**Product**
A ready-to-fly toy quadcopter with propeller guards and 2.4 GHz remote control.

**Who it is for and why**
- Beginners aged 14 and up, flying in living rooms and on calm days outdoors.
- They hit walls, and they give up when a small crash ends the toy. It must survive bumps and be easy to repair.

**Business**
- 100,000 a year. A cheap product: cost weighs on every choice.
- We assemble by hand on our own line, with screwdrivers and small presses, and buy standard electrical parts.

**Size and mass**
- At most 340 mm square over the guards and 85 mm high.
- At most 140 g ready to fly. No payload.

**Flight**
- Full thrust of 0.5 N at each rotor on a full battery.
- 3.7 V supply, about 15 W on average, for 6 minutes of flight.
- Control reach of 50 m in the open.
- The pilot can tell front from rear in the air, and can see the craft from below in a dim room.

**Knocks and safety**
- A bump into a wall at 0.5 m/s, flat or on a corner, must not bring a blade into contact with its guard.
- A blocked rotor must not burn out its motor.
- Turning parts stay at least 30 mm above the floor, clear of carpet and hair.
- Use at 0 to 40 °C.

**Battery and repair**
- The battery is changed by hand without tools, and cannot be connected the wrong way round.
- The owner can replace propellers, guards and landing gear with at most one small screwdriver. A motor can be changed with the same screwdriver.

# The design

**Hovering on one small cell**

I start from mass, because thrust, current and flight time all follow from it. I budget 110 g. The pieces add up to about 131 g, so I carry the loads at 131 g: 0.131 × 9.81 / 4 = 0.32 N a rotor in hover. The 0.5 N asked for at full throttle is then 1.6 times the weight.

A cheap drive means small brushed coreless motors, here 7 by 20 mm. Fixing a propeller of about 55 mm straight on the motor is the simplest layout. But ideal hover power goes as one over the diameter, so a 136 mm propeller needs only 55/136, or 40%, of that power. With 15 W to spend, that decides it: large, slow propellers and one gear stage.

The rotors stand 140 mm apart, which leaves 4 mm between discs. At hover I estimate 4,200 rpm and 4 mN·m. Nine teeth into sixty gives 6.67 to 1. The motor's rated 0.85 mN·m becomes 0.85 × 6.67 × 0.9 = 5.1 mN·m at the rotor, enough for hover. Full thrust takes about 6.3 mN·m at 5,200 rpm. That is over the rating, so it is for short climbs only.

Four motors at about 1.15 A draw 4.6 A. A 500 mAh pouch cell lasts 0.5 / 4.6 h, or 6.5 minutes to empty. A larger cell would add mass to every rotor's load, so the thin reserve stays open.

**Keeping blades off the wall**

A full ring round each propeller protects best. But two rims won't fit in the 4 mm between discs. Rings would push the spacing to about 165 mm and the width to 330 mm. They would also add some 370 mm of rim each, about 9 g in all, before the longer arms are counted. I use one outward arc of 97° per rotor instead. Its outer radius is 82.4 mm, so the craft is 140 + 2 × 82.4 = 305 mm wide.

The rim stands at the height of the blade tips. Its three spokes run low under the disc and rise steeply only past the blade tips, so a light push on the rim doesn't lift them into the blades. Their depth falls from 6 mm at the collar to 2.2 mm at the rim. I choose polypropylene, which bends rather than cracks. At 0 °C only its impact copolymer does, so I need that grade.

At 0.5 m/s the craft carries ½ × 0.131 × 0.5² = 0.016 J. I estimate that a guard takes 7 N over about 6 mm before a spoke meets a blade, or 0.021 J. One guard alone, hit on a corner, should just do at 20 °C. At 40 °C polypropylene is about a third softer: some 0.014 J is too little, so the spokes must become stiffer.

Between neighbouring arcs the blades would stand open to the side, and a rim that ran on to a free end would bend into them at a light push. So a straight polypropylene tie, 4 by 1.8 mm, joins each rim to the next, screwed to a small boss on both. I estimate that it takes 6 N to bend a tie the 20 mm to a blade. The ties stand 0.6 mm inside the rims, so a flat wall meets the rims first. With their eight screws they add about 5 g. They may hum near the rotors' 70 turns a second, which the first flights must show.

**Four drives built on the bench**

I could mould the motor sleeve and bearing seats into the lower shell and save four pieces. Then the gear centres would depend on a large ABS moulding, next to oil and a warm motor. I make a separate acetal carrier, which fixes both axes 13.84 mm apart and lets each drive be tried before it goes in.

Each carrier holds two oil-filled bronze bushes, 10 mm between centres, and a 1.96 mm steel shaft. The gear presses on below and a hexagonal adapter above. Both bores are blind and stop on the shaft's ends, so 0.4 mm of end float comes without setting. Thrust passes from the propeller through its screw to adapter, shaft and gear hub, and up into the lower bush.

The hexagon carries the torque, so an ordinary 1.7 mm tapping screw holds propellers of both hands. At the 12 mN·m peak the tooth force is 12 / 12 = 1 N, or about 1 / (2 × 0.4 × 0.25) = 5 MPa at a pinion tooth's root. Warm nylon bears some 15, so plastic gears with a 2 mm face suffice. The motor pushes into two springy jaws, 0.16 mm tight.

**Two shells and a battery underneath**

Two ABS shells with 0.9 mm walls meet on one seam and close each arm into a box. At 100,000 a year every plastic piece is injection moulded. The shells therefore have drafted ribs, no undercuts except the battery bay, which takes a slide, and small root radii.

Inside the hull, the cell would need a 27 mm opening through the rear flank, just where the shell carries load between the two rear arms. I hang the bay under the belly instead. The cell slides in from the rear, a door with two foam pads holds it against the bay's end, and a snap latch opens with a finger. The bay tapers for the slide, and its inner end leaves 2.67 mm over the 8 mm cell, room for one swollen by a third. In a bay 2 mm shallower a badly swollen cell would stick, and prying it out could start a fire. A lip on the door reaches 2.3 mm over the cell's rear end and keeps it down; without it the whole cell could hop in a knock. The lip swings out with the door, so it doesn't trap a swollen cell. The cell's front end can still tip up a little in a hard knock.

The pack plugs in from below through a keyed XT30. Its lead hangs through a notch in the bay's floor and dips to about 18 mm above the ground, lower than any other part of the body.

One flight board lies flat over the bay on four bosses, with the controller, gyro, receiver and motor drivers. A wire antenna of about 30 mm, a quarter wave, leads from it. Each arm carries two motor leads and two light leads in V-notches beside the screw wells. No cable crosses a moving joint.

Two polypropylene skids plug into the belly with barbed pegs. They hold the seam 52 mm above the floor. The lowest turning part, the pinion, reaches 17.2 mm below the seam.

**Putting it together and taking it apart**

The drives are assembled on the bench. Lenses and lights go into the lower shell, then the four drives, the board and its plugs. The door is hung on its pin. The upper shell closes from above and is screwed from below; guards, ties, skids and propellers follow. One moulded pip marks a clockwise arm and propeller, two an anticlockwise one.

To reach a motor, the owner pulls the skids, which lie under four shell screws. Then the propellers come off, and the four long guard screws and eight shell screws come out. It is slow, but one screwdriver does it, as the spare motor is sold with its pinion and plug fitted.

**Against the brief**

- Size: met, 305 mm square of 340 and 77 mm high of 85.
- Mass: to be weighed. The pieces add up to about 131 g of 140, 21 g over my own budget, but without leads, solder and chips; any excess must come off the shells.
- 0.5 N a rotor: to be tested. It overloads the motors by about a quarter, so long climbs will heat them, and the controller must cut these short.
- 3.7 V: met. 15 W: missed; steady hover comes to 4.6 × 3.7 = 17 W. Is that near enough for you?
- 6 minutes: to be tested; it uses 92% of the cell in steady hover, and a cold cell gives less. It needs a larger cell or a lighter craft.
- 50 m reach: to be tested, with a handset not yet in the model.
- Front and rear: to be tested in flight, with orange propellers in front and white behind; if they blur alike, the front lights need another colour. Seen from below: a light under each arm, to be tested in a dim room.
- Bump at 0.5 m/s: to be tested, and close on a corner; at 40 °C my sum fails until the spokes are stiffer. A hard crash can bend a guard for good.
- Blocked rotor: to be tested. I set the controller to limit each motor to 3 A and to stop all four after 0.3 s; that firmware is still to be written. The motor plugs are rated at just 3 A.
- Turning parts: met, 34.8 mm above the floor against 30.
- 0 to 40 °C: to be tested. I estimate that heat takes 0.05 mm of the jaws' 0.16 mm grip.
- Battery by hand, and keyed: met.
- Repairs: met. A propeller has one screw, a guard five with those of its ties, a skid none.
- Volume: moulding and bought parts suit it, but the hand work must be timed first. Assembly is by screws, presses, snaps and some glue; the board must come with its sockets and switch soldered.
- Cost: not costed. The number of moulds and the 40 screws are where I would look first.

One more hazard and one trade-off remain. The rims and ties guard only the sides, so fingers and table corners can still reach the blades from above and below. Before release a dummy finger at full throttle must show whether the blades cut there; if so, their edges must become thicker and rounder until they don't. And the shells thicken to nearly twice the wall at some bosses, so the first shots may show slight sink; those bosses, which are cored already, would then need slimmer roots.

design.py (build123d, millimetres) builds the pieces and their assembly, and ends with product, the parts list, where each made piece names the folder of its shop programs. Its other words: bodies: what moves as one, the first standing still; joins: how the copies of a body hold; joints: a tree, each at 0 in the pose drawn; after: joints that move first; holds_by: the pair that keeps a setting, or hand, or load; stops: copies that meet at the end of a range; couples: gears, screws, belts and cables; cables: drawn only; order: each copy with the way it comes from, and how far; show: about six seconds of the product at work; limbs: a latch, tab or flap that bends as part of its piece; yearly: how many are made in a year; spec: the ratings, loads, sizes and flows of such a product; drives: what moves each axis; balances: it walks, flies, swims or balances; tolerances: datums, sizes and fits that matter, by piece. Part 1 of 2:

FILE: design.py
import math
from functools import cache

from build123d import *


# Airframe pieces have z = 0 on the shell's seam. Pod pieces have the rotor axis as their z axis and +x outward.
SPACING = 140
ARM = SPACING / math.sqrt(2)
ARM_ANGLES = (135, 45, -45, -135)  # front left, front right, rear right, rear left
SEAM = 52  # above the floor
WALL = 0.9
DRAFT = 1
CORNER_R, ROOT_R = WALL / 2, WALL / 4  # the shells' inside corners; the smaller where more would sink a glossy face or take from a seat
JUNCTION = 1.3  # upright corners between ribs and bosses are so much rounder than their roots
PRESS = 0.1  # interference of the bushes and the hinge pin

# Tapping screws 1.7
SCREW_D, SCREW_L, EAR_SCREW_L, GUARD_SCREW_L = 1.7, 5, 8, 16
PILOT_D, CLEAR_D, BOSS_D = 1.35, 2, 3.6

# X-shaped hull
ARM_ROOT, ARM_TIP, ARM_END, WAIST_R = 19.7, 6.3, 84, 28  # half widths at the centre and at ARM_END
TOP_FLANK = ((0, 0, 0), (8.5, 3.6, 2.6), (17, 11.5, 5))  # height, inset at the centre, inset at the tip
DOME = ((0, 16), (12, 15.1), (24, 12.1), (36, 9.5), (52, 7.7), (70, 6.3), (90, 5.2))  # radius, height
CREASE_R = 3
BELLY, BELLY_R = -10, 3.5
LOW_FLANK = ((0, 0, 0), (BELLY / 2, 0.6, 0.5), (BELLY, 1.9, 1.6))
GUIDE_W, GUIDE_H, GUIDE_LEAN, CUP_H, SEAM_PLAY = 1.7, 1.6, 24, 1.2, 0.2  # the horns and cups that lead the upper shell onto the lower
NECK_SEAM, NECK_SEAM_W, NECK_SEAM_DEEP = 73, 0.5, 0.2
GILLS, GILL_W, GILL_SLANT, GILL_DEEP, GILL_Z = (44, 46, 48), 1, 20, 2.4, 2.5
SHELL_SCREWS, BOSS_DEPTHS = (41, 68), (7.8, 5.3)  # along each arm
WELL_D, WELL_FLOOR = 3.8, 1.2
RIB, RIB_H, WIRE_WAY = 0.9, 2, (-6, 3.5)  # ribs keep below and above the wire way
COMB_L, NOTCH_AT, NOTCH_W, NOTCH_Z = 12.6, 4.4, (0.5, 1.7), (-4.2, -0.6)  # V-notches that grip the leads beside each screw well
PIP_D, PIP_H, PIP_PITCH, PIP_ON_ARM, PIP_ON_BLADE = 1.2, 0.4, 2.4, 74.5, (10, -2)

# Pods
POD_R, POD_SIDE_R, POD_NECK_R = 17, 20, 9  # the three radii of its egg shape
POD_H, POD_LEAN, POD_EDGE = 4.5, 10, 3.5
CROWN_R, CROWN_H, CROWN_LEAN, CROWN_EDGE, CROWN_HOLE = 8.2, 9, 25, 2.5, 6
HUMP_R, HUMP_H, HUMP_LEAN, HUMP_EDGE, HUMP_BLEND = 5.7, 12, 5, 1.5, 1
HUMP_VENT, HUMP_VENT_AT = (2.8, 1.3), 78.2
GUTTER_AT, GUTTER_R, GUTTER_DEEP, GUTTER_ANGLE = 13, 1.1, 0.8, 80
LUG_AT, LUG_D = 16.6, 4
BOWL, BOWL_LEAN, BOWL_EDGE = -6, 3, 1.6
SKIRT_R, SKIRT, BARREL_R = 14.1, -17.5, 5.9

# Gearing
MODULE, PINION_Z, GEAR_Z, SHIFT, BACKLASH, PRESSURE = 0.4, 9, 60, 0.3, 0.06, 20
CENTRES = MODULE * (PINION_Z + GEAR_Z) / 2 + 0.04
GEAR_AT, GEAR_W, GEAR_RIM_R, GEAR_HUB_D, GEAR_FLOOR = -16.2, 2, 10.2, 4.4, 1.1
GEAR_HOLES, GEAR_HOLE_D, GEAR_HOLE_R = 5, 4.6, 6.3
PINION_W, PINION_BORE, TOOTH_LEAD = 4, 0.94, 0.5

# Coreless motor 7 x 20
MOTOR_D, MOTOR_L, MOTOR_FACE, MOTOR_SHAFT_D, MOTOR_SHAFT_L, MOTOR_CAP, LEAD_PITCH = 7, 20, -12, 1, 5.2, 1, 3.6

# Carrier, shaft and adapter
LEDGE = BOWL + WALL
RING_R, RING_W, RING_H = 14.7, 1.4, 1.5
TOWER_D, TOWER_FOOT, TOWER_TOP, TOWER_BORE = 7.4, -10, 3, 3.8
SLEEVE_D, SLEEVE_TOP, SLEEVE_HOLE, SLEEVE_GRIP, SPOKE_T = 9.3, 3, 5.2, 2.5, 1.2
JAW_GRIP, JAW_SLOT, JAW_LEAN, JAW_ROOT, SLEEVE_PLAY = 0.16, 2.6, 3, LEDGE - 0.5, 0.06
WINDOW_W, WINDOW_SILL = 4.2, -2.6
TAIL_AT, TAIL_W, TAIL_T = -23.5, 5, 1.4
BUSH_D, BUSH_L, BUSH_BORE = 5, 3, 2
FLOAT = 0.2  # play at each end of the tower, with gear and adapter pressed home on the shaft's ends
MOTOR_STOP, MOTOR_STOP_L = 0.4, 4  # the rib in each hump that keeps the motor from rising out of mesh
SHAFT_D, SHAFT_L, SHAFT_FOOT, KNURL_D, KNURL_L, KNURL_STEP = 1.96, 29, -15.9, 1.84, 5.5, 0.15
ADAPTER_D, HEX_AF, HEX_L, KNURL_BORE, LEAD_IN = 4.8, 4, 7.2, 1.78, 0.3

# Propeller, z = 0 on top of its hub
PROP_TOP, PROP_R = 21, 68
HUB_D, HUB_L, RECESS_D, RECESS, HUB_WEB = 6.8, 9.7, 4, 1.5, 1.2
BLADE_TIP_LEAD, BLADE_TIP_TRAIL = 5.2, -4.6
BLADE_ROOT, BLADE_WIDEST, BLADE_BLENDS = (4.5, -6.1), (21.5, -15.2), (4, 10, 5, 4.2)
BLADE_EDGE = 0.55
BLADE_ROWS = (  # radius, front, back, slope and curve of the top face, thickness; pitch about 85 mm, camber 6%
    (0, 8, -8, 0, 0.006, 1.5), (11, 7, -12.5, 0.2, 0.01, 1.4), (22, 6.5, -15.5, 0.31, 0.014, 1.2), (33, 6.5, -14, 0.28, 0.017, 1.1),
    (44, 6.5, -11, 0.23, 0.02, 1), (55, 6.5, -8.5, 0.21, 0.024, 0.9), (66, 6.5, -6.5, 0.2, 0.028, 0.85), (77, 6.5, -6, 0.19, 0.028, 0.8))
PROP_ANGLES = (47, 145, 50, 134.5)

# Guard
GUARD_R, GUARD_RIM, GUARD_SPOKE, GUARD_ANGLE, GUARD_EDGE = 80.7, 3.4, 2.6, 48.5, 1.05
COLLAR_T, GUARD_T = 6, 2.2  # the spokes taper in depth from the collar to the rim
SPOKE_TOP = ((22, BOWL, 20), (72.5, 4, 10), (76.2, PROP_TOP, 3.2))  # radius, height and blend of each bend
SPOKE_UNDER = ((22, BOWL - COLLAR_T, 26), (75.8, 0.4, 13.5), (78.5, PROP_TOP - GUARD_T, 1.1))
GUARD_CORNER, GUARD_FORK, GUARD_ROOT_BLEND = 2.5, 4.5, 1.2
COLLAR_R, COLLAR_W, COLLAR_ANGLE, GUARD_PAD = SKIRT_R + 0.4, 2.6, 62, 5
EAR_R, EAR_ANGLE, EAR_D, EAR_T, EAR_BOSS_TOP = 16.2, 148, 4.4, 3, -0.4  # the collar's ends, screwed to the pod's neck
TIE_R, TIE_ANGLE, TIE_W, TIE_T, TIE_BOSS_L = 79.9, 42, 4, 1.8, 3.4  # the ties from rim to rim, and the bosses under their ends
TIE_Z = PROP_TOP - GUARD_T / 2 + TIE_BOSS_L / 2

# Battery bay and door
CELL = (25, 43, 8)  # 802540 pouch with its protection circuit
BAY_W, BAY_H, BAY_MOUTH, BAY_END, BAY_DRAFT = 27, 11.6, -27, CELL[1] / 2 + 0.1, 0.55  # high enough for a cell swollen by a third
BAY_FLOOR, BAY_SIDE = BELLY - BAY_H, BAY_W / 2 + WALL
BAY_SLOT, BAY_SLOT_PITCH, BAY_SLOT_Y = (4, 16), 6, 10.5
THUMB_W, THUMB_END, THUMB_R = 17, -5, 5  # the notch in the floor: a thumb slides the cell out, and its lead hangs through
ROOF_WINDOW = (10, 22)  # two, under the middle of the board, where no leads stick through
HINGE, HINGE_D, HINGE_L, HINGE_PLAY, KNUCKLE_D = (-17.7, -26.2), 1.5, 16, 0.12, 3.8
DOOR_T, DOOR_ROOT, DOOR_KNUCKLE, DOOR_GAP, DOOR_SWING = 1.7, 2.6, 4.2, 0.2, 115
HEEL_L, HEEL_W, HEEL_STOP = 4.2, 1.8, 1.6  # the heel of the open door meets a rib on the bay
CATCH_Y, CATCH_L, CATCH_H, BARB, BARB_L, NAIL_TAB = -17.2, 1.6, 1.2, 0.9, 2.6, (1.2, 2)
LATCH_LIFT = 7
LIP_W, LIP_L, LIP_T, LIP_GAP = 6, 8, 1.4, 0.5  # the door's lip over the cell's rear end
PAD, PAD_R, PAD_X, PAD_SEAT = (9, 7, 4), 1, 7.3, 2.9  # foam on two hollow seats of the door, squeezed to 2.8 by the cell
CELL_LEAD_D = 1.5

# Board, switch and plugs
BOARD, BOARD_R, BOARD_Z, BOARD_HOLES = (42, 34, 1), 2, -4, (36, 28)
BOARD_TOP = BOARD_Z + BOARD[2]
SWITCH_AT, SWITCH, KNOB, KNOB_L, SWITCH_TRAVEL = 18.3, (4.3, 8.6, 4.7), 2, 4, 2  # C&K OS102011MS2Q
SOCKET_AT, SOCKET, SOCKET_KEY, SOCKET_PLAY, POLE_PITCH = -17.9, (5.2, 10.2, 10.7), 1.4, 0.3, 5  # XT30, under the board and through the belly
PLUG_IN, PLUG_OUT, PLUG_SLEEVE = 6, 4, (3.6, 5)
MOTOR_SOCKET, MOTOR_SOCKET_AT, MOTOR_PITCH = (7.5, 3.8, 6), (11.3, 14), 2.5  # JST EH
LIGHT_SOCKET, LIGHT_SOCKET_AT, LIGHT_PITCH = (4.25, 3.2, 4.2), (18.3, 8.4), 1.25  # Molex PicoBlade
SOCKET_WALL, PLUG_GRIP, ARCH = 0.5, 0.04, 2.6
PLUG_PROUD = {MOTOR_SOCKET: 2, LIGHT_SOCKET: 1.5}
MOTOR_LEAD_D, LIGHT_LEAD_D, ANTENNA_AT = 0.7, 0.5, (0, 15.2)
VENT, VENTS_AT = (7, 1.4), (22.5, 10.5)
CORNERS = ((-1, 1), (1, 1), (1, -1), (-1, -1))  # in the order of ARM_ANGLES
SENSES = (-1, 1, -1, 1)  # of the rotors, as seen from above

# Lights
LENS_AT, LENS_L, LENS_W, LENS_OUT, LENS_FLANGE, LENS_WALL, LENS_PLAY = 54.5, 17, 6.4, 2.8, 0.9, 1.2, 0.2
LED_D, LED_SEAT, LED_FLANGE, LED_LEAD, LED_PITCH = 3, 2.8, 1, 4, 2.54

# Skids
SKID_X, SKID_Y, SKID_SPLAY, SKID_FOOT, SKID_BEND, SKID_D, SKID_ROOT = 26, 19.5, 8, 38, 9, 3.3, 7
PEG, PEG_L, PEG_PLAY, PEG_DRAFT, PEG_COLLAR = (7, 3.2), 7, 0.1, 0.6, (8.6, 5, 2)
PEG_BARB, PEG_HEAD, PEG_SLIT, PEG_FORK, PEG_CORNER = 0.45, 1.8, 1.2, 2, 0.3
BARB_BACK, BARB_LAND = 60, 0.15  # the barb's back stands at this angle to the peg's axis
SNAP_ROOM = 0.25  # between the barbs and the top of their socket, with the collar seated

BASE = (Align.CENTER, Align.CENTER, Align.MIN)
HEAD = (Align.CENTER, Align.CENTER, Align.MAX)
UP, DOWN, IN = (0, 0, 1), (0, 0, -1), (-1, 0, 0)


def tan(degrees):
    return math.tan(math.radians(degrees))


def polar(radius, degrees):
    return radius * math.cos(math.radians(degrees)), radius * math.sin(math.radians(degrees))


def on_arms(along=0, across=0, z=0):
    """The same place on each of the four arms, with x pointing outward."""
    return [Rot(0, 0, angle) * Pos(along, across, z) for angle in ARM_ANGLES]


def post(d, start, end, draft=DRAFT):
    """A round post or core pin about z, of diameter d at its end and wider by its draft at its start."""
    wide = d / 2 + abs(end - start) * tan(draft)
    with BuildPart(mode=Mode.PRIVATE) as p:
        with BuildSketch(Plane.XZ):
            Polygon((0, start), (wide, start), (d / 2, end), (0, end), align=None)
        revolve(axis=Axis.Z)
    return p.part


def x_outline(root_in, tip_in):
    """The plan of the hull: four tapered arms, blended at the waist."""
    root, tip = ARM_ROOT - root_in, ARM_TIP - tip_in
    waist = root / (1 + (root - tip) / ARM_END)
    corners = [(place * Pos(x, y)).position for place in reversed(on_arms()) for x, y in ((ARM_END, -tip), (ARM_END, tip), (waist, waist))]
    with BuildSketch(mode=Mode.PRIVATE) as s:
        Polygon(*corners, align=None)
        fillet(s.vertices().sort_by_distance((0, 0, 0))[:4], WAIST_R + root_in)
    return s.sketch


def egg(inset):
    """The plan of a pod: round outboard, drawn out toward the arm."""
    offset_y = POD_SIDE_R - POD_R
    turn = math.degrees(math.acos(offset_y / (POD_SIDE_R - POD_NECK_R)))
    with BuildSketch(mode=Mode.PRIVATE) as s:
        with BuildLine():
            CenterArc((0, 0), POD_R - inset, -90, 180)
            CenterArc((0, -offset_y), POD_SIDE_R - inset, 90, turn)
            CenterArc((-offset_y * tan(turn), 0), POD_NECK_R - inset, 90 + turn, 180 - 2 * turn)
            CenterArc((0, offset_y), POD_SIDE_R - inset, 270 - turn, turn)
        make_face()
    return s.sketch


def flanks(rows, inset):
    """The hull's sides, lofted through its outlines."""
    return Solid.make_loft([x_outline(root + inset, tip + inset).wire().moved(Pos(0, 0, z)) for z, root, tip in rows])


def sides(face):
    """The edges of the hull's top or belly that run along its arms and round its waists."""
    reach = lambda edge: [math.hypot(v.X, v.Y) for v in edge.vertices()]
    return [e for e in face.edges() if 1 < min(reach(e)) < ARM_END / 2]


def drum(height, lean, edge, inset):
    """One half of a pod, standing on the seam: its sides lean in, and its edge is rounded."""
    with BuildPart(mode=Mode.PRIVATE) as p:
        extrude(egg(inset), height - inset, dir=(0, 0, 1), taper=lean)
        fillet(p.edges().group_by(Axis.Z)[-1], edge - inset)
    return p.part


def cap(radius, height, lean, edge, inset):
    """A cone with a rounded top: a pod's crown, or the hump over its motor."""
    side, foot = radius - inset / math.cos(math.radians(lean)), 1
    with BuildPart(mode=Mode.PRIVATE) as p:
        with BuildSketch(Plane.XZ) as s:
            Polygon((0, foot), (side + (height - foot) * tan(lean), foot), (side + inset * tan(lean), height - inset), (0, height - inset), align=None)
            fillet(s.vertices().group_by(Axis.Y)[-1].sort_by(Axis.X)[-1], edge - inset)
        revolve(axis=Axis.Z)
    return p.part


def rib(length, start, end):
    """A drafted rib along y, thinnest at its end."""
    with BuildPart(mode=Mode.PRIVATE) as p:
        with BuildSketch(Plane.XZ):
            root = RIB / 2 + abs(end - start) * tan(0.6)
            Polygon((-root, start), (root, start), (RIB / 2, end), (-RIB / 2, end), align=None)
        extrude(amount=length / 2, both=True)
    return p.part


def upright(edges):
    """Those that run along the pull, where one rib meets another or a boss."""
    return edges.filter_by(lambda e: abs(e.tangent_at().Z) > 0.9)


def roots(edges):
    """Those that lie off the seam, where ribs and bosses meet a shell's skin."""
    return edges.filter_by(lambda e: abs(e.position_at(0.5).Z) > WALL)


def half_width(along):
    return ARM_ROOT - (ARM_ROOT - ARM_TIP) * along / ARM_END


def ears():
    """Where the two ends of a guard's collar are screwed to its pod."""
    return [polar(EAR_R, side * EAR_ANGLE) for side in (1, -1)]


def pips(sense, start, end):
    """The marks that pair a propeller with its arm: one pip for clockwise, two for anticlockwise"""
    with BuildPart(mode=Mode.PRIVATE) as p:
        with GridLocations(PIP_PITCH, 0, 1 if sense < 0 else 2, 1):
            add(post(PIP_D, start, end, 10))
    return p.part


def gutter(radius):
    """The groove that sets off the rim on a pod's outer side; with a larger radius, the wall under it."""
    reach = GUTTER_ANGLE + math.degrees((radius - GUTTER_R) / GUTTER_AT)
    with BuildPart(mode=Mode.PRIVATE) as p:
        with BuildSketch(Plane.XZ.rotated((0, 0, -reach))):
            with Locations(Pos(GUTTER_AT, POD_H - GUTTER_DEEP + GUTTER_R) * Rot(0, 0, 90)):
                Circle(radius)
        revolve(axis=Axis.Z, revolution_arc=2 * reach)
    return p.part


@cache
def upper_hull(inset):
    """The X-shaped part of the upper shell."""
    with BuildPart(mode=Mode.PRIVATE) as hull:
        with BuildSketch(Plane.XZ):
            with BuildLine():
                dome = Spline(*[(r, z - inset) for r, z in DOME], tangents=((1, 0), (1, -0.05)))
                Polyline(dome @ 1, (DOME[-1][0], -1), (0, -1), dome @ 0)
            make_face()
        revolve(axis=Axis.Z)
        add(flanks(TOP_FLANK, inset * 1.08), mode=Mode.INTERSECT)
        fillet(sides(hull.faces().filter_by(GeomType.REVOLUTION)[0]), CREASE_R - inset)
    return hull.part


@cache
def upper_skin(inset=0):
    """The upper shell as one solid; with an inset, the room under it."""
    with BuildPart(mode=Mode.PRIVATE) as pod:
        add(drum(POD_H, POD_LEAN, POD_EDGE, inset))
        add(cap(CROWN_R, CROWN_H, CROWN_LEAN, CROWN_EDGE, inset))
        fillet(pod.edges(Select.NEW), CROWN_EDGE + inset)
        with Locations((-CENTRES, 0)):
            add(cap(HUMP_R, HUMP_H, HUMP_LEAN, HUMP_EDGE, inset))
    with BuildPart(mode=Mode.PRIVATE) as p:
        add(upper_hull(inset))
        with Locations(*on_arms(ARM)):
            add(pod.part)
        if not inset:
            height = lambda shape: max(v.Z for v in shape.vertices())
            humps = [f for f in p.faces().filter_by(GeomType.CONE) if height(f) > CROWN_H + 1]
            fillet([e for f in humps for e in f.edges() if height(e) < CROWN_H + 1], HUMP_BLEND)
    return p.part


def belly_hull(inset):
    """The X-shaped part of the lower shell."""
    with BuildPart(mode=Mode.PRIVATE) as p:
        add(flanks(LOW_FLANK, inset))
        if inset:
            split(bisect_by=Plane.XY.offset(BELLY + inset))
        fillet(sides(p.faces().sort_by(Axis.Z)[0]), BELLY_R - inset)
    return p.part


@cache
def lower_skin(inset=0):
    """The lower shell as one solid; with an inset, the room in it, open under each gear."""
    ring = post(2 * (SKIRT_R - inset), -1, SKIRT)
    with BuildPart(mode=Mode.PRIVATE) as skirt:
        add(ring)
        with Locations((-CENTRES, 0)):
            add(post(2 * (BARREL_R - inset), -1, SKIRT))
        fillet(upright(skirt.edges(Select.NEW)), CORNER_R + inset)
    with BuildPart(mode=Mode.PRIVATE) as pod:
        add(mirror(drum(-BOWL, BOWL_LEAN, BOWL_EDGE, inset), Plane.XY, mode=Mode.PRIVATE))
        add(ring)
        if not inset:
            fillet(pod.edges(Select.NEW), CORNER_R)
        add(skirt.part)
    with BuildPart(mode=Mode.PRIVATE) as p:
        add(belly_hull(inset))
        with Locations(*on_arms(ARM)):
            add(pod.part)
        if not inset:
            fillet(p.edges(Select.NEW).filter_by(lambda e: e.position_at(0.5).Z < BOWL - CORNER_R), CORNER_R)
    return p.part


@cache
def upper_openings():
    """All that is sunk into the upper shell from above."""
    with BuildPart(mode=Mode.PRIVATE) as arm:
        with Locations((ARM, 0)):
            add(post(CROWN_HOLE, HUMP_H, TOWER_TOP))
        with Locations((ARM + LUG_AT, 0, 0)):
            Cylinder(PILOT_D / 2, HUMP_H, align=BASE)
        with BuildSketch(Plane.XY.offset(WIRE_WAY[1])):
            with Locations((HUMP_VENT_AT, 0)):
                SlotOverall(*HUMP_VENT, rotation=90)
        extrude(amount=HUMP_H)
        with BuildSketch(Plane.XY.offset(GILL_Z)):
            for side in (1, -1):
                with Locations(*[(along, side * half_width(along)) for along in GILLS]):
                    Rectangle(GILL_W, 2 * GILL_DEEP, rotation=-side * GILL_SLANT)
        extrude(amount=HUMP_H, taper=-0.6)
    return [place * solid for place in on_arms() for solid in arm.solids()]


def neck_seam(inset):
    """The line across each arm where its pod begins; with an inset, the wall under it."""
    with BuildPart(mode=Mode.PRIVATE) as p:
        with BuildSketch(Plane.XY.offset(-1)):
            with Locations(*on_arms(NECK_SEAM)):
                Rectangle(NECK_SEAM_W + 2 * inset, ARM_ROOT)
        extrude(amount=HUMP_H, taper=-DRAFT)
        add(upper_hull(inset + NECK_SEAM_DEEP), mode=Mode.SUBTRACT)
        split(bisect_by=Plane.XY)
    return p.part


@cache
def upper_outside():
    with BuildPart(mode=Mode.PRIVATE) as p:
        add(upper_skin())
        with Locations(*on_arms(ARM)):
            add(gutter(GUTTER_R), mode=Mode.SUBTRACT)
        add(neck_seam(0), mode=Mode.SUBTRACT)
        with Locations(*on_arms(ARM + LUG_AT)):
            add(post(LUG_D - 2 * POD_H * tan(DRAFT), 0, POD_H))
        add(upper_openings(), mode=Mode.SUBTRACT)
    return p.part


def ribbed_boss():
    """A screw boss of the upper shell, on its rib across the arm"""
    with BuildPart(mode=Mode.PRIVATE) as p:
        add(post(BOSS_D - 0.2, HUMP_H, 0))
        add(rib(2 * ARM_ROOT, HUMP_H, WIRE_WAY[1]))
        fillet(upright(p.edges(Select.NEW)), JUNCTION * ROOT_R)
    return p.part


@cache
def upper_room():
    """The hollow of the upper shell, less its bosses, ribs, motor stops and the collars that hold the carriers down, all blended into the skin"""
    with BuildPart(mode=Mode.PRIVATE) as fittings:
        with Locations((ARM, 0)):
            add(post(CROWN_HOLE + 2 * WALL, HUMP_H, TOWER_TOP))
            add(gutter(GUTTER_R + WALL))
        with Locations((ARM - CENTRES, 0)):
            add(rib(MOTOR_STOP_L, HUMP_H, MOTOR_FACE + MOTOR_L + MOTOR_STOP), rotation=(0, 0, 90))
    with BuildPart(mode=Mode.PRIVATE) as pilots:
        for along, depth in zip(SHELL_SCREWS, BOSS_DEPTHS):
            with Locations((along, 0)):
                Cylinder(PILOT_D / 2, SCREW_L, align=BASE)
                add(post(PILOT_D - 0.25, SCREW_L - 0.5, depth))
    with BuildPart(mode=Mode.PRIVATE) as p:
        add(upper_skin(WALL))
        with Locations(*[place for along in SHELL_SCREWS for place in on_arms(along)]):
            add(ribbed_boss(), mode=Mode.SUBTRACT)
        fillet(roots(p.edges(Select.NEW)), ROOT_R)
        with Locations(*on_arms()):
            add(fittings.part, mode=Mode.SUBTRACT)
        fillet(roots(p.edges(Select.NEW)), CORNER_R)
        with Locations(*on_arms(ARM + LUG_AT)):
            add(post(LUG_D - 2 * POD_H * tan(DRAFT), POD_H, 0), mode=Mode.SUBTRACT)
        add(neck_seam(WALL), mode=Mode.SUBTRACT)
        with Locations(*on_arms()):
            add(pilots.part)
    return p.part


def make_upper_shell():
    with BuildPart() as p:
        add(upper_outside())
        add(upper_room(), mode=Mode.SUBTRACT)
    return p.part


@cache
def bay_tunnel():
    """The battery's way in from the rear, with the room for the door and its knuckle"""
    with BuildPart(mode=Mode.PRIVATE) as p:
        with BuildSketch(Plane.XZ.offset(-BAY_MOUTH)):
            with Locations((0, BELLY - BAY_H / 2)):
                Rectangle(BAY_W, BAY_H)
        extrude(amount=BAY_MOUTH - BAY_END, taper=BAY_DRAFT)
        fillet(p.edges() - p.faces().sort_by(Axis.Y)[0].edges(), CORNER_R)
        with Locations((0, BAY_MOUTH, BAY_FLOOR)):
            Box(2 * (KNUCKLE_D - HINGE[0]), ARM, BAY_H, align=(Align.CENTER, Align.MAX, Align.MIN))
    return p.part


def battery_key(grow=0):
    """The section of an XT30 connector: two cut corners mark its minus pole, which lies to the rear."""
    with BuildSketch(mode=Mode.PRIVATE) as s:
        Rectangle(SOCKET[0] + 2 * grow, SOCKET[1] + 2 * grow)
        chamfer(s.vertices().group_by(Axis.Y)[0], SOCKET_KEY + grow / 2)
    return s.sketch


@cache
def lower_openings():
    """All that is sunk into the lower shell from below"""
    under = BELLY - 1
    with BuildPart(mode=Mode.PRIVATE) as arm:
        with Locations(*[(along, 0) for along in SHELL_SCREWS]):
            add(post(WELL_D, under, -WELL_FLOOR))
            fillet(arm.edges().group_by(Axis.Z)[-1], ROOT_R)
            Cylinder(CLEAR_D / 2, -under, align=HEAD)
        with Locations((ARM + LUG_AT, 0)):
            add(post(CLEAR_D, under, 0, 0.7))
        with Locations((ARM, 0, EAR_BOSS_TOP)), Locations(*ears()):
            Cylinder(PILOT_D / 2, -under, align=HEAD)
        with BuildSketch(Plane.XY.offset(under)):
            with Locations((LENS_AT, 0)):
                SlotOverall(LENS_L, LENS_W)
        extrude(amount=WALL + 1)
    with BuildPart(mode=Mode.PRIVATE) as belly:
        with BuildSketch(Plane.XY.offset(BELLY + PEG_L)):
            with GridLocations(2 * SKID_X, 2 * SKID_Y, 2, 2):
                Rectangle(*PEG)
        extrude(amount=-PEG_L - 1, taper=-PEG_DRAFT)
        fillet(upright(belly.edges()), CORNER_R)
        with BuildSketch(Plane.XY.offset(under)):
            with Locations((SWITCH_AT, 0)):
                RectangleRounded(KNOB + 1, KNOB + SWITCH_TRAVEL + 1, 0.5)
            with Locations((SOCKET_AT, 0)):
                add(battery_key(SOCKET_PLAY))
            with GridLocations(2 * VENTS_AT[0], 2 * VENTS_AT[1], 2, 2):
                SlotOverall(*VENT, rotation=90)
        extrude(amount=WALL + 1)
        with BuildSketch(Plane.XY.offset(BAY_FLOOR - 2)):
            with Locations((0, BAY_SLOT_Y)), GridLocations(BAY_SLOT_PITCH, 0, 4, 1):
                SlotOverall(BAY_SLOT[1], BAY_SLOT[0], rotation=90)
            with Locations((0, BAY_MOUTH)):
                RectangleRounded(THUMB_W, 2 * (THUMB_END - BAY_MOUTH), THUMB_R)
                RectangleRounded(CELL[0], 2 * (PAD_SEAT + WALL), WALL)  # the door's seats meet no sill
            with Locations(HINGE):
                Circle(HINGE_D / 2)
        extrude(amount=3)
    return [*belly.solids(), *(place * solid for place in on_arms() for solid in arm.solids())]


def bay():
    """The battery bay's outside, its edges rounded one wall more than the corners in it"""
    with BuildPart(mode=Mode.PRIVATE) as p:
        with BuildSketch(Plane.XY.offset(BAY_FLOOR - WALL)):
            with Locations((0, BAY_MOUTH)):
                Rectangle(2 * BAY_SIDE, BAY_END + WALL - BAY_MOUTH, align=(Align.CENTER, Align.MIN))
        extrude(amount=BAY_H + 3 * WALL, taper=-BAY_DRAFT)
        fillet(p.edges() - p.faces().sort_by(Axis.Y)[0].edges() - p.faces().sort_by(Axis.Z)[-1].edges(), CORNER_R + WALL)
    return p.part


@cache
def lower_outside():
    with BuildPart(mode=Mode.PRIVATE) as p:
        add(lower_skin())
        add(bay())
        fillet(p.edges(Select.NEW).filter_by(lambda e: e.position_at(0.5).Y > BAY_MOUTH + WALL), CORNER_R)
        with Locations(*on_arms(ARM + LUG_AT)):
            add(post(LUG_D + 2 * BOWL * tan(DRAFT), 0, BOWL))
        with Locations(*on_arms(ARM)), Locations(*ears()):
            add(post(BOSS_D - 0.4, BOWL / 2, BOWL))
        for place, sense in zip(on_arms(PIP_ON_ARM), SENSES):
            add(place * pips(sense, BELLY + PIP_H, BELLY - PIP_H))
        # The latch's catch on the bay's right wall, the door's stop on its left, and the hinge's ear on its floor
        with BuildSketch(Plane.XY.offset(BAY_FLOOR - WALL)):
            with Locations((BAY_SIDE, CATCH_Y)):
                Rectangle(2 * CATCH_H, CATCH_L, align=(Align.CENTER, Align.MAX))
            with Locations((HINGE[0] + HEEL_W / 2, HINGE[1] + HEEL_L)):
                Rectangle(HEEL_L, HEEL_STOP, align=(Align.MIN, Align.CENTER))
        extrude(amount=BAY_H + 3 * WALL, taper=-BAY_DRAFT)
        with BuildSketch(Plane.XY.offset(BAY_FLOOR - WALL)):
            SlotCenterPoint(((HINGE[0] - BAY_SIDE) / 2, HINGE[1]), HINGE, KNUCKLE_D)
        extrude(amount=WALL)
        add(lower_openings(), mode=Mode.SUBTRACT)
    return p.part


def guide_foot(along):
    """How far from its arm's middle a horn begins."""
    return half_width(along) - 1.08 * WALL - SEAM_PLAY - GUIDE_W


def comb(along):
    """A screw well on its rib across the arm. The rib rises to the horns at the walls, and to a notch for the leads on each side of the well"""
    foot = guide_foot(along)
    with BuildPart(mode=Mode.PRIVATE) as p:
        add(rib(2 * ARM_ROOT, BELLY, 0))
        with BuildSketch(Plane.YZ):
            Rectangle(2 * foot, -2 * NOTCH_Z[1])
            with GridLocations(2 * NOTCH_AT, 0, 2, 1):
                Polygon(*[(w / 2, z) for w, z in zip(NOTCH_W, NOTCH_Z)], *[(-w / 2, z) for w, z in zip(NOTCH_W, NOTCH_Z)][::-1], align=None)
            if foot > COMB_L / 2:
                with GridLocations(foot + COMB_L / 2, 0, 2, 1):
                    RectangleRounded(foot - COMB_L / 2, -2 * WIRE_WAY[0], CORNER_R)
        extrude(amount=RIB, both=True, mode=Mode.SUBTRACT)
        add(post(WELL_D + 2 * RIB, BELLY, 0))
        fillet(upright(p.edges(Select.NEW)), JUNCTION * CORNER_R)
    return p.part


def ladder():
    """The skids' sockets, the two beams that tie them across the hull, and three ribs over the bay"""
    beams = 2 * SKID_Y - PEG[1] / 4
    with BuildPart(mode=Mode.PRIVATE) as p:
        with GridLocations(0, beams, 1, 2):
            add(rib(4 * ARM_ROOT, BELLY, WIRE_WAY[0]), rotation=(0, 0, 90))
        with GridLocations(BAY_W / 2, 0, 3, 1):
            add(rib(beams, BELLY, BELLY + WALL + RIB_H))
        fillet(upright(p.edges(Select.NEW)), JUNCTION * CORNER_R)
        with BuildSketch(Plane.XY.offset(BELLY + PEG_L)):
            with GridLocations(2 * SKID_X, 2 * SKID_Y, 2, 2):
                RectangleRounded(PEG[0] + 2 * RIB, PEG[1] + 2 * RIB, RIB)
        extrude(amount=-PEG_L, taper=-PEG_DRAFT)
        fillet(upright(p.edges(Select.NEW)), JUNCTION * CORNER_R)
    return p.part


@cache
def lower_room():
    """The hollow of the lower shell, less its wells, bosses and ribs, all blended into the skin"""
    floor = BELLY + WALL
    with BuildPart(mode=Mode.PRIVATE) as arm:
        for along in SHELL_SCREWS:
            with Locations((along, 0)):
                add(comb(along))
        with Locations((ARM + TAIL_AT, 0)):
            add(post(BOSS_D, BELLY, LEDGE))
    with BuildPart(mode=Mode.PRIVATE) as middle:
        add(ladder())
        with GridLocations(*BOARD_HOLES, 2, 2):
            add(post(BOSS_D, BELLY, BOARD_Z))
        with Locations(HINGE):
            add(post(KNUCKLE_D, BELLY, BAY_FLOOR - WALL + HINGE_L))
    with BuildPart(mode=Mode.PRIVATE) as keys:  # of the carrier's ring
        with Locations((LUG_AT, 0)):
            add(post(LUG_D, BOWL, 0))
        with Locations(*ears()):
            add(post(BOSS_D, BOWL, EAR_BOSS_TOP))
    with BuildPart(mode=Mode.PRIVATE) as p:
        add(lower_skin(WALL))
        for fittings, places, radius in ((middle, [Pos()], CORNER_R), (arm, on_arms(), CORNER_R), (keys, on_arms(ARM), ROOT_R)):
            with Locations(*places):
                add(fittings.part, mode=Mode.SUBTRACT)
            fillet(roots(p.edges(Select.NEW)), radius)
        with Locations(*on_arms(ARM + TAIL_AT, 0, floor - 0.1)):
            Cylinder(PILOT_D / 2, SCREW_L, align=BASE)
        with Locations((0, 0, floor)), GridLocations(*BOARD_HOLES, 2, 2):
            Cylinder(PILOT_D / 2, -floor, align=BASE)
        with Locations((*HINGE, BELLY)):
            Cylinder((HINGE_D - PRESS) / 2, -BELLY / 2, align=BASE)
        with BuildSketch(Plane.XY.offset(BELLY - 0.5)):
            with GridLocations(BAY_W / 2, 0, 2, 1):
                RectangleRounded(*ROOF_WINDOW, 2 * WALL)
        extrude(amount=3 * WALL)
    return p.part


@cache
def guides():
    """What stands above the seam: a cup on each well takes the upper shell's boss and fences the leads off, and two horns beside it lead its walls home"""
    bore, rim = (BOSS_D - 0.2) / 2 + SEAM_PLAY, WELL_D / 2 + RIB
    with BuildPart(mode=Mode.PRIVATE) as arm:
        for along in SHELL_SCREWS:
            with BuildSketch(Plane.XZ.shift_origin((along, 0, 0))):
                Polygon((bore, 0), (rim, 0), (rim, CUP_H), (bore + LEAD_IN, CUP_H), (bore, CUP_H - 2 * LEAD_IN), align=None)
            revolve(axis=Axis((along, 0, 0), UP))
            foot = guide_foot(along)
            with BuildSketch(Plane.YZ.offset(along)):
                Polygon((foot, 0), (foot + GUIDE_W, 0), (foot + GUIDE_W - GUIDE_H * tan(GUIDE_LEAN), GUIDE_H), (foot, GUIDE_H), align=None)
                mirror(about=Plane.YZ)
            extrude(amount=RIB / 2, both=True)
    return [place * solid for place in on_arms() for solid in arm.solids()]


def make_lower_shell():
    with BuildPart() as p:
        add(lower_outside())
        add(lower_room(), mode=Mode.SUBTRACT)
        add(bay_tunnel(), mode=Mode.SUBTRACT)
        add(guides())
    return p.part


def make_battery_door():
    """Hinged on the left; its springy cheek hooks over the catch on the bay's right wall, and some 6 N on the tab free it"""
    inner, outer = BAY_MOUTH - DOOR_GAP, BAY_MOUTH - DOOR_GAP - DOOR_T
    cheek, hook = BAY_SIDE + CATCH_H + DOOR_GAP, CATCH_Y + DOOR_GAP
    heel = DOOR_SWING + 90
    with BuildPart() as p:
        with BuildSketch(Plane.XY.offset(BAY_FLOOR + DOOR_GAP)) as s:
            tab_x, tab_y = cheek + NAIL_TAB[0], hook + BARB_L + NAIL_TAB[1]
            root, corner = (HINGE[0], inner - DOOR_ROOT), (cheek + DOOR_T, outer)
            Polygon(Vector(HINGE) + polar(HEEL_L, heel), root, corner, (cheek + DOOR_T, hook + BARB_L), (tab_x + DOOR_T - 0.5, tab_y - 0.7), (tab_x, tab_y), (cheek, hook + BARB_L),
                    (cheek - DOOR_GAP - BARB, hook + 0.4), (cheek - DOOR_GAP - BARB, hook), (cheek, hook), (cheek, inner), (HINGE[0], inner), align=None)
            fillet([s.vertices().sort_by_distance(at)[0] for at in (root, corner)], DOOR_T)
            fillet(s.vertices().sort_by_distance((cheek, inner))[0], DOOR_T / 2)
            with Locations((0, inner)), GridLocations(2 * PAD_X, 0, 2, 1):
                Rectangle(PAD[0], PAD_SEAT, align=(Align.CENTER, Align.MIN))
            with Locations(HINGE):
                Circle(DOOR_KNUCKLE / 2)
                with Locations(polar(HEEL_L / 2, heel)):
                    SlotCenterToCenter(HEEL_L, HEEL_W, rotation=heel)
        extrude(amount=BAY_H - 2 * DOOR_GAP, taper=BAY_DRAFT)
        with BuildSketch(Plane.XY.offset(BELLY)):
            with Locations((0, inner)), GridLocations(2 * PAD_X, 0, 2, 1):
                RectangleRounded(PAD[0] - 2 * (WALL + 0.1), PAD_SEAT - WALL - 0.1, 0.5, align=(Align.CENTER, Align.MIN))
        extrude(amount=-BAY_H, taper=BAY_DRAFT, mode=Mode.SUBTRACT)
        with BuildSketch(Plane.XY.offset(BAY_FLOOR + CELL[2] + LIP_GAP)) as lip:
            with Locations((0, inner - DOOR_GAP)):
                Rectangle(LIP_W, LIP_L + DOOR_GAP, align=(Align.CENTER, Align.MIN))
        extrude(amount=-BAY_H, taper=-BAY_DRAFT, mode=Mode.SUBTRACT)  # the mould's lower half reaches up between the seats to the lip
        extrude(lip.sketch, LIP_T, dir=UP, taper=BAY_DRAFT)
        with Locations((*HINGE, BAY_FLOOR)):
            Cylinder((HINGE_D + HINGE_PLAY) / 2, BAY_H, align=BASE, mode=Mode.SUBTRACT)
    return p.part


def make_battery_pad():
    """Self-adhesive foam, drawn at its free thickness: two hold the cell against the bay's end, take it in a crash, and load the latch"""
    with BuildPart() as p:
        with BuildSketch():
            RectangleRounded(*PAD[:2], PAD_R)
        extrude(amount=PAD[2])
    return p.part


def barrel(d, low, high):
    """A tube's outside, drafted both ways from the carrier's parting, where it is d across."""
    with BuildPart(mode=Mode.PRIVATE) as p:
        with BuildSketch(Plane.XZ):
            Polygon((0, low), (d / 2 - (LEDGE - low) * tan(DRAFT), low), (d / 2, LEDGE), (d / 2 - (high - LEDGE) * tan(0.6), high), (0, high), align=None)
        revolve(axis=Axis.Z)
    return p.part


def sleeve_slot(width, root, end, draft=DRAFT):
    """A slot right across the motor's sleeve along y, open at the sleeve's end and drafted toward it."""
    wide = width / 2 + abs(end - root) * tan(draft)
    with BuildPart(mode=Mode.PRIVATE) as p:
        with BuildSketch(Plane.XZ) as s:
            Polygon((-width / 2, root), (width / 2, root), (wide, end), (-wide, end), align=None)
            fillet(s.vertices().sort_by_distance((0, root))[:2], 0.8)
        extrude(amount=SLEEVE_D / 2 + 0.1, both=True)
    return p.part


def jaw_slot():
    """Parts the sleeve's lower end into two jaws; its sides lean, so that the mould's halves can shut on them."""
    return Pos(-CENTRES, 0) * Rot(0, 0, 90) * sleeve_slot(JAW_SLOT, JAW_ROOT, MOTOR_FACE - WALL, JAW_LEAN)


def motor_seat():
    """The bore for a 7 mm motor can: two springy jaws grip its front end, and the closed ring above them guides it with play."""
    seat, ring, grip = (MOTOR_D - JAW_GRIP) / 2, (MOTOR_D + SLEEVE_PLAY) / 2, MOTOR_FACE + SLEEVE_GRIP
    mouth = ring + (SLEEVE_TOP - JAW_ROOT) * tan(0.6)
    with BuildPart(mode=Mode.PRIVATE) as p:
        with BuildSketch(Plane.XZ.shift_origin((-CENTRES, 0, 0))):
            Polygon((0, MOTOR_FACE - WALL), (SLEEVE_HOLE / 2, MOTOR_FACE - WALL), (SLEEVE_HOLE / 2, MOTOR_FACE), (seat, MOTOR_FACE), (seat, grip), (ring, JAW_ROOT - 0.5),
                    (mouth, SLEEVE_TOP - LEAD_IN), (mouth + LEAD_IN, SLEEVE_TOP), (0, SLEEVE_TOP), align=None)
        revolve(axis=Axis((-CENTRES, 0, 0), (0, 0, 1)))
    return p.part


def make_carrier():
    """Spoked ring, shaft tower, motor sleeve and tail in one moulding. Some 10 N push the motor home, and the jaws have three times the travel that its heat takes away"""
    with BuildPart() as p:
        with BuildSketch(Plane.XY.offset(LEDGE)):
            with PolarLocations(RING_R / 2, 4):
                Rectangle(RING_R - 1, SPOKE_T)
        extrude(amount=TOWER_TOP - LEDGE, taper=0.6)
        with BuildSketch(Plane.XZ):
            Polygon((0, LEDGE), (RING_R, LEDGE), (RING_R, LEDGE + RING_H), (RING_R - RING_W, LEDGE + RING_H), (TOWER_D / 2, 1), (0, 1), align=None)
        revolve(axis=Axis.Z, mode=Mode.INTERSECT)
        with BuildSketch(Plane.XY.offset(LEDGE)):  # the web that keeps the gears' centres
            with Locations((-CENTRES / 2, 0)):
                Rectangle(CENTRES, SPOKE_T)
        extrude(amount=TOWER_TOP - LEDGE - 1, taper=0.6)
        with BuildSketch(Plane.XY.offset(LEDGE)):
            Circle(RING_R)
            Circle(RING_R - RING_W, mode=Mode.SUBTRACT)
        extrude(amount=RING_H)
        with BuildSketch(Plane.XY.offset(LEDGE)):
            SlotCenterPoint(((TAIL_AT - CENTRES) / 2, 0), (TAIL_AT, 0), TAIL_W)
        extrude(amount=TAIL_T)
        add(barrel(TOWER_D, TOWER_FOOT, TOWER_TOP))
        with Locations((-CENTRES, 0)):
            add(barrel(SLEEVE_D, MOTOR_FACE - WALL, SLEEVE_TOP))
            add(sleeve_slot(WINDOW_W, WINDOW_SILL, SLEEVE_TOP), mode=Mode.SUBTRACT)
        add(jaw_slot(), mode=Mode.SUBTRACT)
        with BuildSketch(Plane.XZ):
            seat, mouth = (BUSH_D - PRESS) / 2, (BUSH_D - PRESS) / 2 + LEAD_IN
            Polygon((0, TOWER_FOOT), (mouth, TOWER_FOOT), (seat, TOWER_FOOT + LEAD_IN), (seat, TOWER_FOOT + BUSH_L), (TOWER_BORE / 2, TOWER_FOOT + BUSH_L),
                    (TOWER_BORE / 2 + 0.1, TOWER_TOP - BUSH_L), (seat, TOWER_TOP - BUSH_L), (seat, TOWER_TOP - LEAD_IN), (mouth, TOWER_TOP), (0, TOWER_TOP), align=None)
        revolve(axis=Axis.Z, mode=Mode.SUBTRACT)
        add(motor_seat(), mode=Mode.SUBTRACT)
        with BuildSketch(Plane.XY.offset(LEDGE)):
            with Locations((TAIL_AT, 0)):
                Circle(CLEAR_D / 2)
            with Locations((LUG_AT, 0)):  # the pod's lug and its two bosses key the ring
                Circle(LUG_D / 2 + 0.25)
            with Locations(*ears()):
                Circle(BOSS_D / 2 + 0.25)
        extrude(amount=RING_H + 1, mode=Mode.SUBTRACT)
    return p.part


def spur(teeth, shift, thinning):
    """The outline of an involute spur gear, with a tooth on +x."""
    pitch = MODULE * teeth / 2
    base, tip, root = pitch * math.cos(math.radians(PRESSURE)), pitch + MODULE * (1 + shift), pitch - MODULE * (1.25 - shift)
    involute = lambda r: math.sqrt((r / base) ** 2 - 1) - math.acos(base / r)
    thick = MODULE * (math.pi / 2 + 2 * shift * tan(PRESSURE)) - thinning
    half = lambda r: math.degrees(thick / 2 / pitch + involute(pitch) - involute(max(r, base)))
    low, edges = max(base, root), []
    for k in range(teeth):
        at = lambda r, side, k=k: polar(r, 360 * k / teeth + side * half(r))
        for side in (-1, 1):
            edges.append(Edge.make_three_point_arc(*[at(r, side) for r in (low, (low + tip) / 2, tip)]))
            if root < base:
                edges.append(Edge.make_line(at(root, side), at(base, side)))
        edges += [Edge.make_line(at(tip, -1), at(tip, 1)), Edge.make_line(at(root, 1), at(root, -1, k + 1))]
    return Face(Wire(edges))


def make_main_gear():
    """60 teeth, chamfered where they slide into mesh; its long hub carries the thrust to the lower bush, and its blind bore stops on the shaft's end"""
    top, tip = GEAR_AT + GEAR_W, MODULE * (GEAR_Z / 2 + 1 - SHIFT)
    with BuildPart() as p:
        extrude(spur(GEAR_Z, -SHIFT, BACKLASH).moved(Pos(0, 0, GEAR_AT)), GEAR_W, dir=(0, 0, 1))
        with BuildSketch(Plane.XZ):
            Polygon((tip - TOOTH_LEAD, top), (tip + TOOTH_LEAD, top - TOOTH_LEAD), (tip + TOOTH_LEAD, top), align=None)
        revolve(axis=Axis.Z, mode=Mode.SUBTRACT)
        with BuildSketch(Plane.XY.offset(GEAR_AT), Plane.XY.offset(GEAR_AT + (GEAR_W + WALL) / 2)):
            Circle(GEAR_RIM_R)
        extrude(amount=(GEAR_W - WALL) / 2, mode=Mode.SUBTRACT)
        add(post(GEAR_HUB_D, GEAR_AT + GEAR_W / 2, TOWER_FOOT - FLOAT))
        add(post(GEAR_HUB_D, GEAR_AT + GEAR_W / 2, SHAFT_FOOT - GEAR_FLOOR))
        fillet(p.edges().filter_by(GeomType.CIRCLE).filter_by(lambda e: GEAR_HUB_D / 2 + 0.005 < e.radius < GEAR_HUB_D and e.is_closed), WALL / 2.5)
        with BuildSketch(Plane.XY.offset(GEAR_AT)):
            with PolarLocations(GEAR_HOLE_R, GEAR_HOLES):
                Circle(GEAR_HOLE_D / 2)
        extrude(amount=GEAR_W, mode=Mode.SUBTRACT)
        with Locations((0, 0, SHAFT_FOOT)):
            Cylinder(KNURL_BORE / 2, SHAFT_L, align=BASE, mode=Mode.SUBTRACT)
        chamfer(p.edges().group_by(Axis.Z)[-1].sort_by(SortBy.RADIUS)[0], LEAD_IN)
    return p.part


def make_pinion():
    """9 teeth, for a 1 mm motor shaft"""
    with BuildPart() as p:
        extrude(spur(PINION_Z, SHIFT, 0), PINION_W, dir=(0, 0, 1))
        Hole(PINION_BORE / 2)
        chamfer(p.edges().filter_by(GeomType.CIRCLE).sort_by(SortBy.RADIUS)[:2], LEAD_IN / 2)
    return p.part


def make_rotor_shaft():
    """. Both ends are reduced before they are knurled: the crests rise 0.1 to 1.94, under the journal, and pass the bushes. The knurl is drawn plain"""
    with BuildPart() as p:
        with BuildSketch(Plane.XZ):
            Polygon(*shaft_profile(SHAFT_D), align=None)
        revolve(axis=Axis.Z)
    return p.part


def shaft_profile(journal):
    half = [(0, 0), (KNURL_D / 2 - LEAD_IN, 0), (KNURL_D / 2, LEAD_IN), (KNURL_D / 2, KNURL_L), (journal / 2, KNURL_L + KNURL_STEP)]
    return half + [(r, SHAFT_L - z) for r, z in reversed(half)]


def make_bush():
    """Sintered bronze, 2 x 5 x 3 as in ISO 2795, sold sized and filled with oil"""
    with BuildPart() as p:
        Cylinder(BUSH_D / 2, BUSH_L, align=BASE)
        Hole(BUSH_BORE / 2)
        chamfer(p.edges().filter_by(GeomType.CIRCLE), 0.2)
    return p.part


ADAPTER_FOOT, ADAPTER_TOP = TOWER_TOP + FLOAT, PROP_TOP - RECESS - HUB_WEB


def make_adapter():
    """Pressed home on the shaft, whose steel reaches into the propeller's hub. Its hexagon drives the propeller, so no torque reaches the screw"""
    shoulder, bore_end = ADAPTER_TOP - HEX_L, SHAFT_FOOT + SHAFT_L
    with BuildPart() as p:
        add(post(ADAPTER_D, shoulder, ADAPTER_FOOT, 0.6))
        with BuildSketch(Plane.XY.offset(shoulder)):
            RegularPolygon(HEX_AF / 2, 6, major_radius=False)
        extrude(amount=HEX_L)
        chamfer(p.edges().group_by(Axis.Z)[-1], LEAD_IN)
        with BuildSketch(Plane.XZ):
            journal, grip = SHAFT_D / 2, bore_end - KNURL_L
            Polygon((0, ADAPTER_FOOT), (journal + LEAD_IN, ADAPTER_FOOT), (journal, ADAPTER_FOOT + LEAD_IN), (journal, grip + LEAD_IN),
                    (KNURL_BORE / 2, grip + 2 * LEAD_IN), (KNURL_BORE / 2, bore_end), (0, bore_end), align=None)
        revolve(axis=Axis.Z, mode=Mode.SUBTRACT)
        with Locations((0, 0, ADAPTER_TOP)):
            Hole(PILOT_D / 2, SCREW_L - HUB_WEB + 0.5)
    return p.part


def blade_sections():
    """From tip to tip: x, and the front, middle and back points (y, z) of the top face and of the underside."""
    rows = [(-1, row) for row in reversed(BLADE_ROWS[1:])] + [(1, row) for row in BLADE_ROWS]
    for side, (radius, front, back, slope, curve, thick) in rows:
        top = [(side * y, slope * y - curve * y * y) for y in (front, (front + back) / 2, back)][::side]
        yield side * radius, top, [(y, z - t) for (y, z), t in zip(top, (BLADE_EDGE, thick, BLADE_EDGE))]


@cache
def propeller():
    """The anticlockwise hand: the straight edge leads, and the wide trailing edge droops."""
    with BuildPart(mode=Mode.PRIVATE) as p:
        for x, top, under in blade_sections():
            with BuildSketch(Plane.YZ.offset(x)):
                with BuildLine():
                    ThreePointArc(*top)
                    Line(top[2], under[2])
                    ThreePointArc(*under[::-1])
                    Line(under[0], top[0])
                make_face()
        loft()
        with BuildSketch() as plan:
            blade = [BLADE_ROOT, BLADE_WIDEST, (PROP_R, BLADE_TIP_TRAIL), (PROP_R, BLADE_TIP_LEAD)]
            Polygon(*blade, *[(-x, -y) for x, y in blade], align=None)
            for corner, radius in zip(blade, BLADE_BLENDS):
                fillet([v for v in plan.vertices() if abs(abs(v.X) - corner[0]) + abs(v.Y * math.copysign(1, v.X) - corner[1]) < 0.01], radius)
        extrude(amount=HUB_L, both=True, mode=Mode.INTERSECT)
        add(post(HUB_D, -BLADE_EDGE, -HUB_L))
        with Locations((0, 0, -RECESS)):
            Cylinder(RECESS_D / 2, 2 * RECESS, align=BASE, mode=Mode.SUBTRACT)
        Hole(CLEAR_D / 2)
        with BuildSketch(Plane.XY.offset(-RECESS - HUB_WEB)):
            RegularPolygon(HEX_AF / 2 + 0.03, 6, major_radius=False)
        extrude(amount=-HUB_L, taper=-0.5, mode=Mode.SUBTRACT)
    return p.part


def blade_pips(sense):
    """Under the root of both blades, which keeps them in balance."""
    return [Rot(0, 0, turn) * Pos(PIP_ON_BLADE) * pips(sense, -BLADE_ROWS[1][-1] + PIP_H, -BLADE_ROWS[1][-1] - 2 * PIP_H) for turn in (0, 180)]


def make_propeller_ccw():
    with BuildPart() as p:
        add(propeller())
        add(blade_pips(1))
    return p.part


def make_propeller_cw():
    with BuildPart() as p:
        add(propeller())
        add(blade_pips(-1))
        mirror(about=Plane.XZ, mode=Mode.REPLACE)
    return p.part

def guard_slope(depth, reach=GUARD_R + GUARD_RIM):
    """The line of the spokes from the collar to the rim: depth 0 is their top, 1 their underside."""
    bends = [[top + depth * (under - top) for top, under in zip(*rows)] for rows in zip(SPOKE_TOP, SPOKE_UNDER)]
    with BuildLine(mode=Mode.PRIVATE) as line:
        FilletPolyline((SKIRT_R / 2, bends[0][1]), *[(r, z) for r, z, _ in bends], (reach, bends[-1][1]), radius=[blend for *_, blend in bends])
    return line.wire()


def sector(inner, outer, angle):
    with BuildSketch(mode=Mode.PRIVATE) as s:
        with BuildLine():
            a, b = CenterArc((0, 0), inner, -angle, 2 * angle), CenterArc((0, 0), outer, -angle, 2 * angle)
            Line(a @ 0, b @ 0)
            Line(a @ 1, b @ 1)
        make_face()
    return s.sketch


def collar_arms():
    """The collar's arms reach round the pod to an ear each, and taper as their load falls"""
    start, end = polar(COLLAR_R, COLLAR_ANGLE)[0], ears()[0][0] + EAR_D / 2
    with BuildPart(mode=Mode.PRIVATE) as p:
        with BuildSketch(Plane.XY.offset(BOWL)):
            add(sector(COLLAR_R, COLLAR_R + COLLAR_W, EAR_ANGLE))
            with Locations(*ears()):
                Circle(EAR_D / 2)
            Circle(COLLAR_R, mode=Mode.SUBTRACT)
            add(sector(COLLAR_R / 2, 2 * COLLAR_R, COLLAR_ANGLE - 4), mode=Mode.SUBTRACT)
        extrude(amount=COLLAR_T, dir=DOWN)
        with BuildSketch(Plane.XZ):
            Polygon((start, BOWL - COLLAR_T), (end, BOWL - EAR_T), (-2 * EAR_R, BOWL - EAR_T), (-2 * EAR_R, BOWL - COLLAR_T), align=None)
        extrude(amount=2 * EAR_R, both=True, mode=Mode.SUBTRACT)
        with Locations(*ears()):
            Hole(CLEAR_D / 2, COLLAR_T - BOWL)
    return p.part


def make_guard():
    """One arc at the height of the blades' tips. Its three spokes stay low until they have passed the tips, so that a bump doesn't lift them into the blades."""
    outside, inside, root = GUARD_R + GUARD_RIM / 2, GUARD_R - GUARD_RIM / 2, COLLAR_R + COLLAR_W
    with BuildPart() as p:
        with BuildSketch(Plane.XZ.rotated((0, 0, 180))):
            with BuildLine():
                top, under = guard_slope(0), guard_slope(1)
                add([top, under])
                Line(top @ 0, under @ 0)
                Line(top @ 1, under @ 1)
            make_face()
        revolve(axis=Axis.Z)
        with BuildSketch() as plan:
            add(sector(inside, outside, GUARD_ANGLE))
            add(sector(COLLAR_R, root, COLLAR_ANGLE))
            with PolarLocations(0, 3, -GUARD_ANGLE, 2 * GUARD_ANGLE, endpoint=True), Locations((COLLAR_R + 1, 0)):
                Rectangle(GUARD_R, GUARD_SPOKE, align=(Align.MIN, Align.CENTER))
            with Locations((LUG_AT + 0.5, 0)):
                Circle(GUARD_PAD / 2)
            add(sector(COLLAR_R / 2, outside, COLLAR_ANGLE + 1), mode=Mode.INTERSECT)
            at_radius = lambda r: [v for v in plan.vertices() if abs(math.hypot(v.X, v.Y) - r) < 0.01]
            fillet(sorted(at_radius(inside), key=lambda v: v.X)[:2], GUARD_CORNER)
            fillet(sorted(at_radius(inside), key=lambda v: v.X)[-2:], GUARD_FORK)
            fillet(sorted(at_radius(outside), key=lambda v: v.X)[:2], GUARD_CORNER + GUARD_SPOKE)
            fillet([v for v in plan.vertices() if COLLAR_R + 1 < math.hypot(v.X, v.Y) < POD_R + GUARD_PAD], GUARD_ROOT_BLEND)
        extrude(amount=2 * PROP_TOP, both=True, mode=Mode.INTERSECT)
        walls = p.faces().filter_by(lambda f: abs(f.normal_at().Z) < 0.01)
        rims = [e for f in walls for e in f.edges() if abs(e.tangent_at().Z) < 0.999 and math.hypot((e @ 0.5).X, (e @ 0.5).Y) > COLLAR_R + 0.05]
        fillet(rims, GUARD_EDGE)
        add(collar_arms())
        with BuildSketch(Plane.XZ):  # the collar's lead-in, which clears the blend at the skirt's root
            Polygon((COLLAR_R - LEAD_IN, BOWL - 2 * LEAD_IN), (COLLAR_R + 2 * LEAD_IN, BOWL + LEAD_IN), (COLLAR_R - LEAD_IN, BOWL + LEAD_IN), align=None)
        revolve(axis=Axis.Z, mode=Mode.SUBTRACT)
        with Locations((LUG_AT, 0)):
            Hole(CLEAR_D / 2)
        with Locations(*[(x, y, TIE_Z) for x, y in tie_bosses()]):
            Cylinder(TIE_W / 2, TIE_BOSS_L, align=HEAD)
            Cylinder(PILOT_D / 2, 3 * TIE_BOSS_L, mode=Mode.SUBTRACT)
    return p.part


def tie_bosses():
    """Where a guard's rim is screwed to the ties on its two sides."""
    return [polar(TIE_R, side * TIE_ANGLE) for side in (1, -1)]


TIE_OUT, TIE_REACH = [SPACING / 2 + at for at in polar(TIE_R, 45 - TIE_ANGLE)]  # from the craft's middle to a tie, and from the tie's middle to its screws


def make_guard_tie():
    """A straight bar that joins two neighbouring rims; z = 0 on their bosses"""
    with BuildPart() as p:
        with BuildSketch():
            SlotCenterToCenter(2 * TIE_REACH, TIE_W, rotation=90)
        extrude(amount=TIE_T)
        fillet(p.faces().filter_by(Axis.Z).edges(), 0.3)
        with GridLocations(0, 2 * TIE_REACH, 1, 2):
            Hole(CLEAR_D / 2)
    return p.part


SKID_H = SEAM + BELLY - SKID_D / 2 - PEG_COLLAR[2]  # from under the collars to the runner's axis


def peg():
    """A flat peg, slit into two prongs whose barbs snap over the top of its socket. Their backs slope, so that a pull of the hand frees the skid, and with it the shell's screws over its legs."""
    length, half, ledge = PEG[0] - PEG_PLAY, (PEG[1] - PEG_PLAY) / 2, PEG_L + SNAP_ROOM
    crest = ledge + PEG_BARB / tan(BARB_BACK)
    side = [(half, -WALL), (half, ledge), (half + PEG_BARB, crest), (half + PEG_BARB, crest + BARB_LAND), (half - 0.2, PEG_L + PEG_HEAD)]
    with BuildPart(mode=Mode.PRIVATE) as p:
        with BuildSketch(Plane.YZ):
            Polygon(*side, *[(-y, z) for y, z in reversed(side)], align=None)
            with Locations((0, PEG_L + PEG_FORK)):
                SlotOverall(2 * PEG_L, PEG_SLIT, rotation=90, mode=Mode.SUBTRACT)
        extrude(amount=length / 2, both=True, taper=PEG_DRAFT)
        with BuildSketch() as plan:  # its corners clear the socket's round ones
            Rectangle(length + 2 * PEG_BARB, 2 * (half + 2 * PEG_BARB))
            chamfer(plan.vertices(), PEG_CORNER + 3 * PEG_BARB)
        extrude(amount=2 * PEG_L, both=True, mode=Mode.INTERSECT)
    return p.part


def make_skid():
    """A splayed hoop whose legs deepen toward a peg at each end; z = 0 on the belly"""
    slant = Plane((0, 0, -PEG_COLLAR[2]), x_dir=(0, 1, 0), z_dir=(1, 0, tan(SKID_SPLAY)))
    drop = SKID_H / math.cos(math.radians(SKID_SPLAY))
    with BuildPart() as p:
        with BuildLine(slant, mode=Mode.PRIVATE) as path:
            FilletPolyline((SKID_Y - (SKID_FOOT - SKID_Y) / drop, 1), (SKID_FOOT, -drop), (0, -drop), radius=SKID_BEND)
        leg, *runner = path.wire().order_edges()
        root, foot = [Plane(leg @ k, x_dir=slant.z_dir, z_dir=leg % k) for k in (0, 1)]
        for section, deep in ((root, SKID_ROOT), (foot, SKID_D)):
            with BuildSketch(section):
                Ellipse(deep / 2, SKID_D / 2)
        loft()
        with BuildSketch(foot):
            Circle(SKID_D / 2)
        sweep(path=Wire(runner))
        with BuildSketch(Plane.YZ):
            with Locations((SKID_Y, 0)):
                Rectangle(*PEG_COLLAR[1:], align=(Align.CENTER, Align.MAX))
        extrude(amount=PEG_COLLAR[0] / 2, both=True, taper=PEG_DRAFT)
        with Locations((0, SKID_Y)):
            add(peg())
        mirror(about=Plane.XZ)
    return p.part


def make_lens():
    """A clear boat under the arm, glued by its flange, with a seat for a T-1 lamp; z = 0 on the belly"""
    with BuildPart() as p:
        with BuildSketch():
            SlotOverall(LENS_L - LENS_PLAY, LENS_W - LENS_PLAY)
        extrude(amount=WALL)
        extrude(p.faces().sort_by(Axis.Z)[0], LENS_OUT, taper=3)
        fillet(p.edges().group_by(Axis.Z)[0], 2)
        with BuildSketch(Plane.XY.offset(WALL)):
            SlotOverall(LENS_L + 2 * LENS_FLANGE, LENS_W + 2 * LENS_FLANGE)
        extrude(amount=LENS_WALL)
        floor = LENS_WALL - LENS_OUT
        with BuildSketch(Plane.XY.offset(WALL + LENS_WALL)):
            SlotOverall(LENS_L - 2 * LENS_WALL, LENS_W - 2 * LENS_WALL)
        extrude(amount=-LENS_OUT - WALL, taper=2, mode=Mode.SUBTRACT)
        fillet(p.edges().filter_by_position(Axis.Z, floor - 0.01, floor + 0.01), 0.8)
        add(post(LED_D + 2 * LENS_WALL, floor - 0.1, LED_SEAT))
        with Locations((0, 0, LED_SEAT)):
            Hole(LED_D / 2 + 0.05, LED_SEAT - floor)
    return p.part


def make_flight_board():
    """Controller, gyro, receiver and motor drivers"""
    with BuildPart() as p:
        with BuildSketch():
            RectangleRounded(*BOARD[:2], BOARD_R)
            with GridLocations(*BOARD_HOLES, 2, 2):
                Circle(CLEAR_D / 2, mode=Mode.SUBTRACT)
        extrude(amount=BOARD[2])
    return p.part
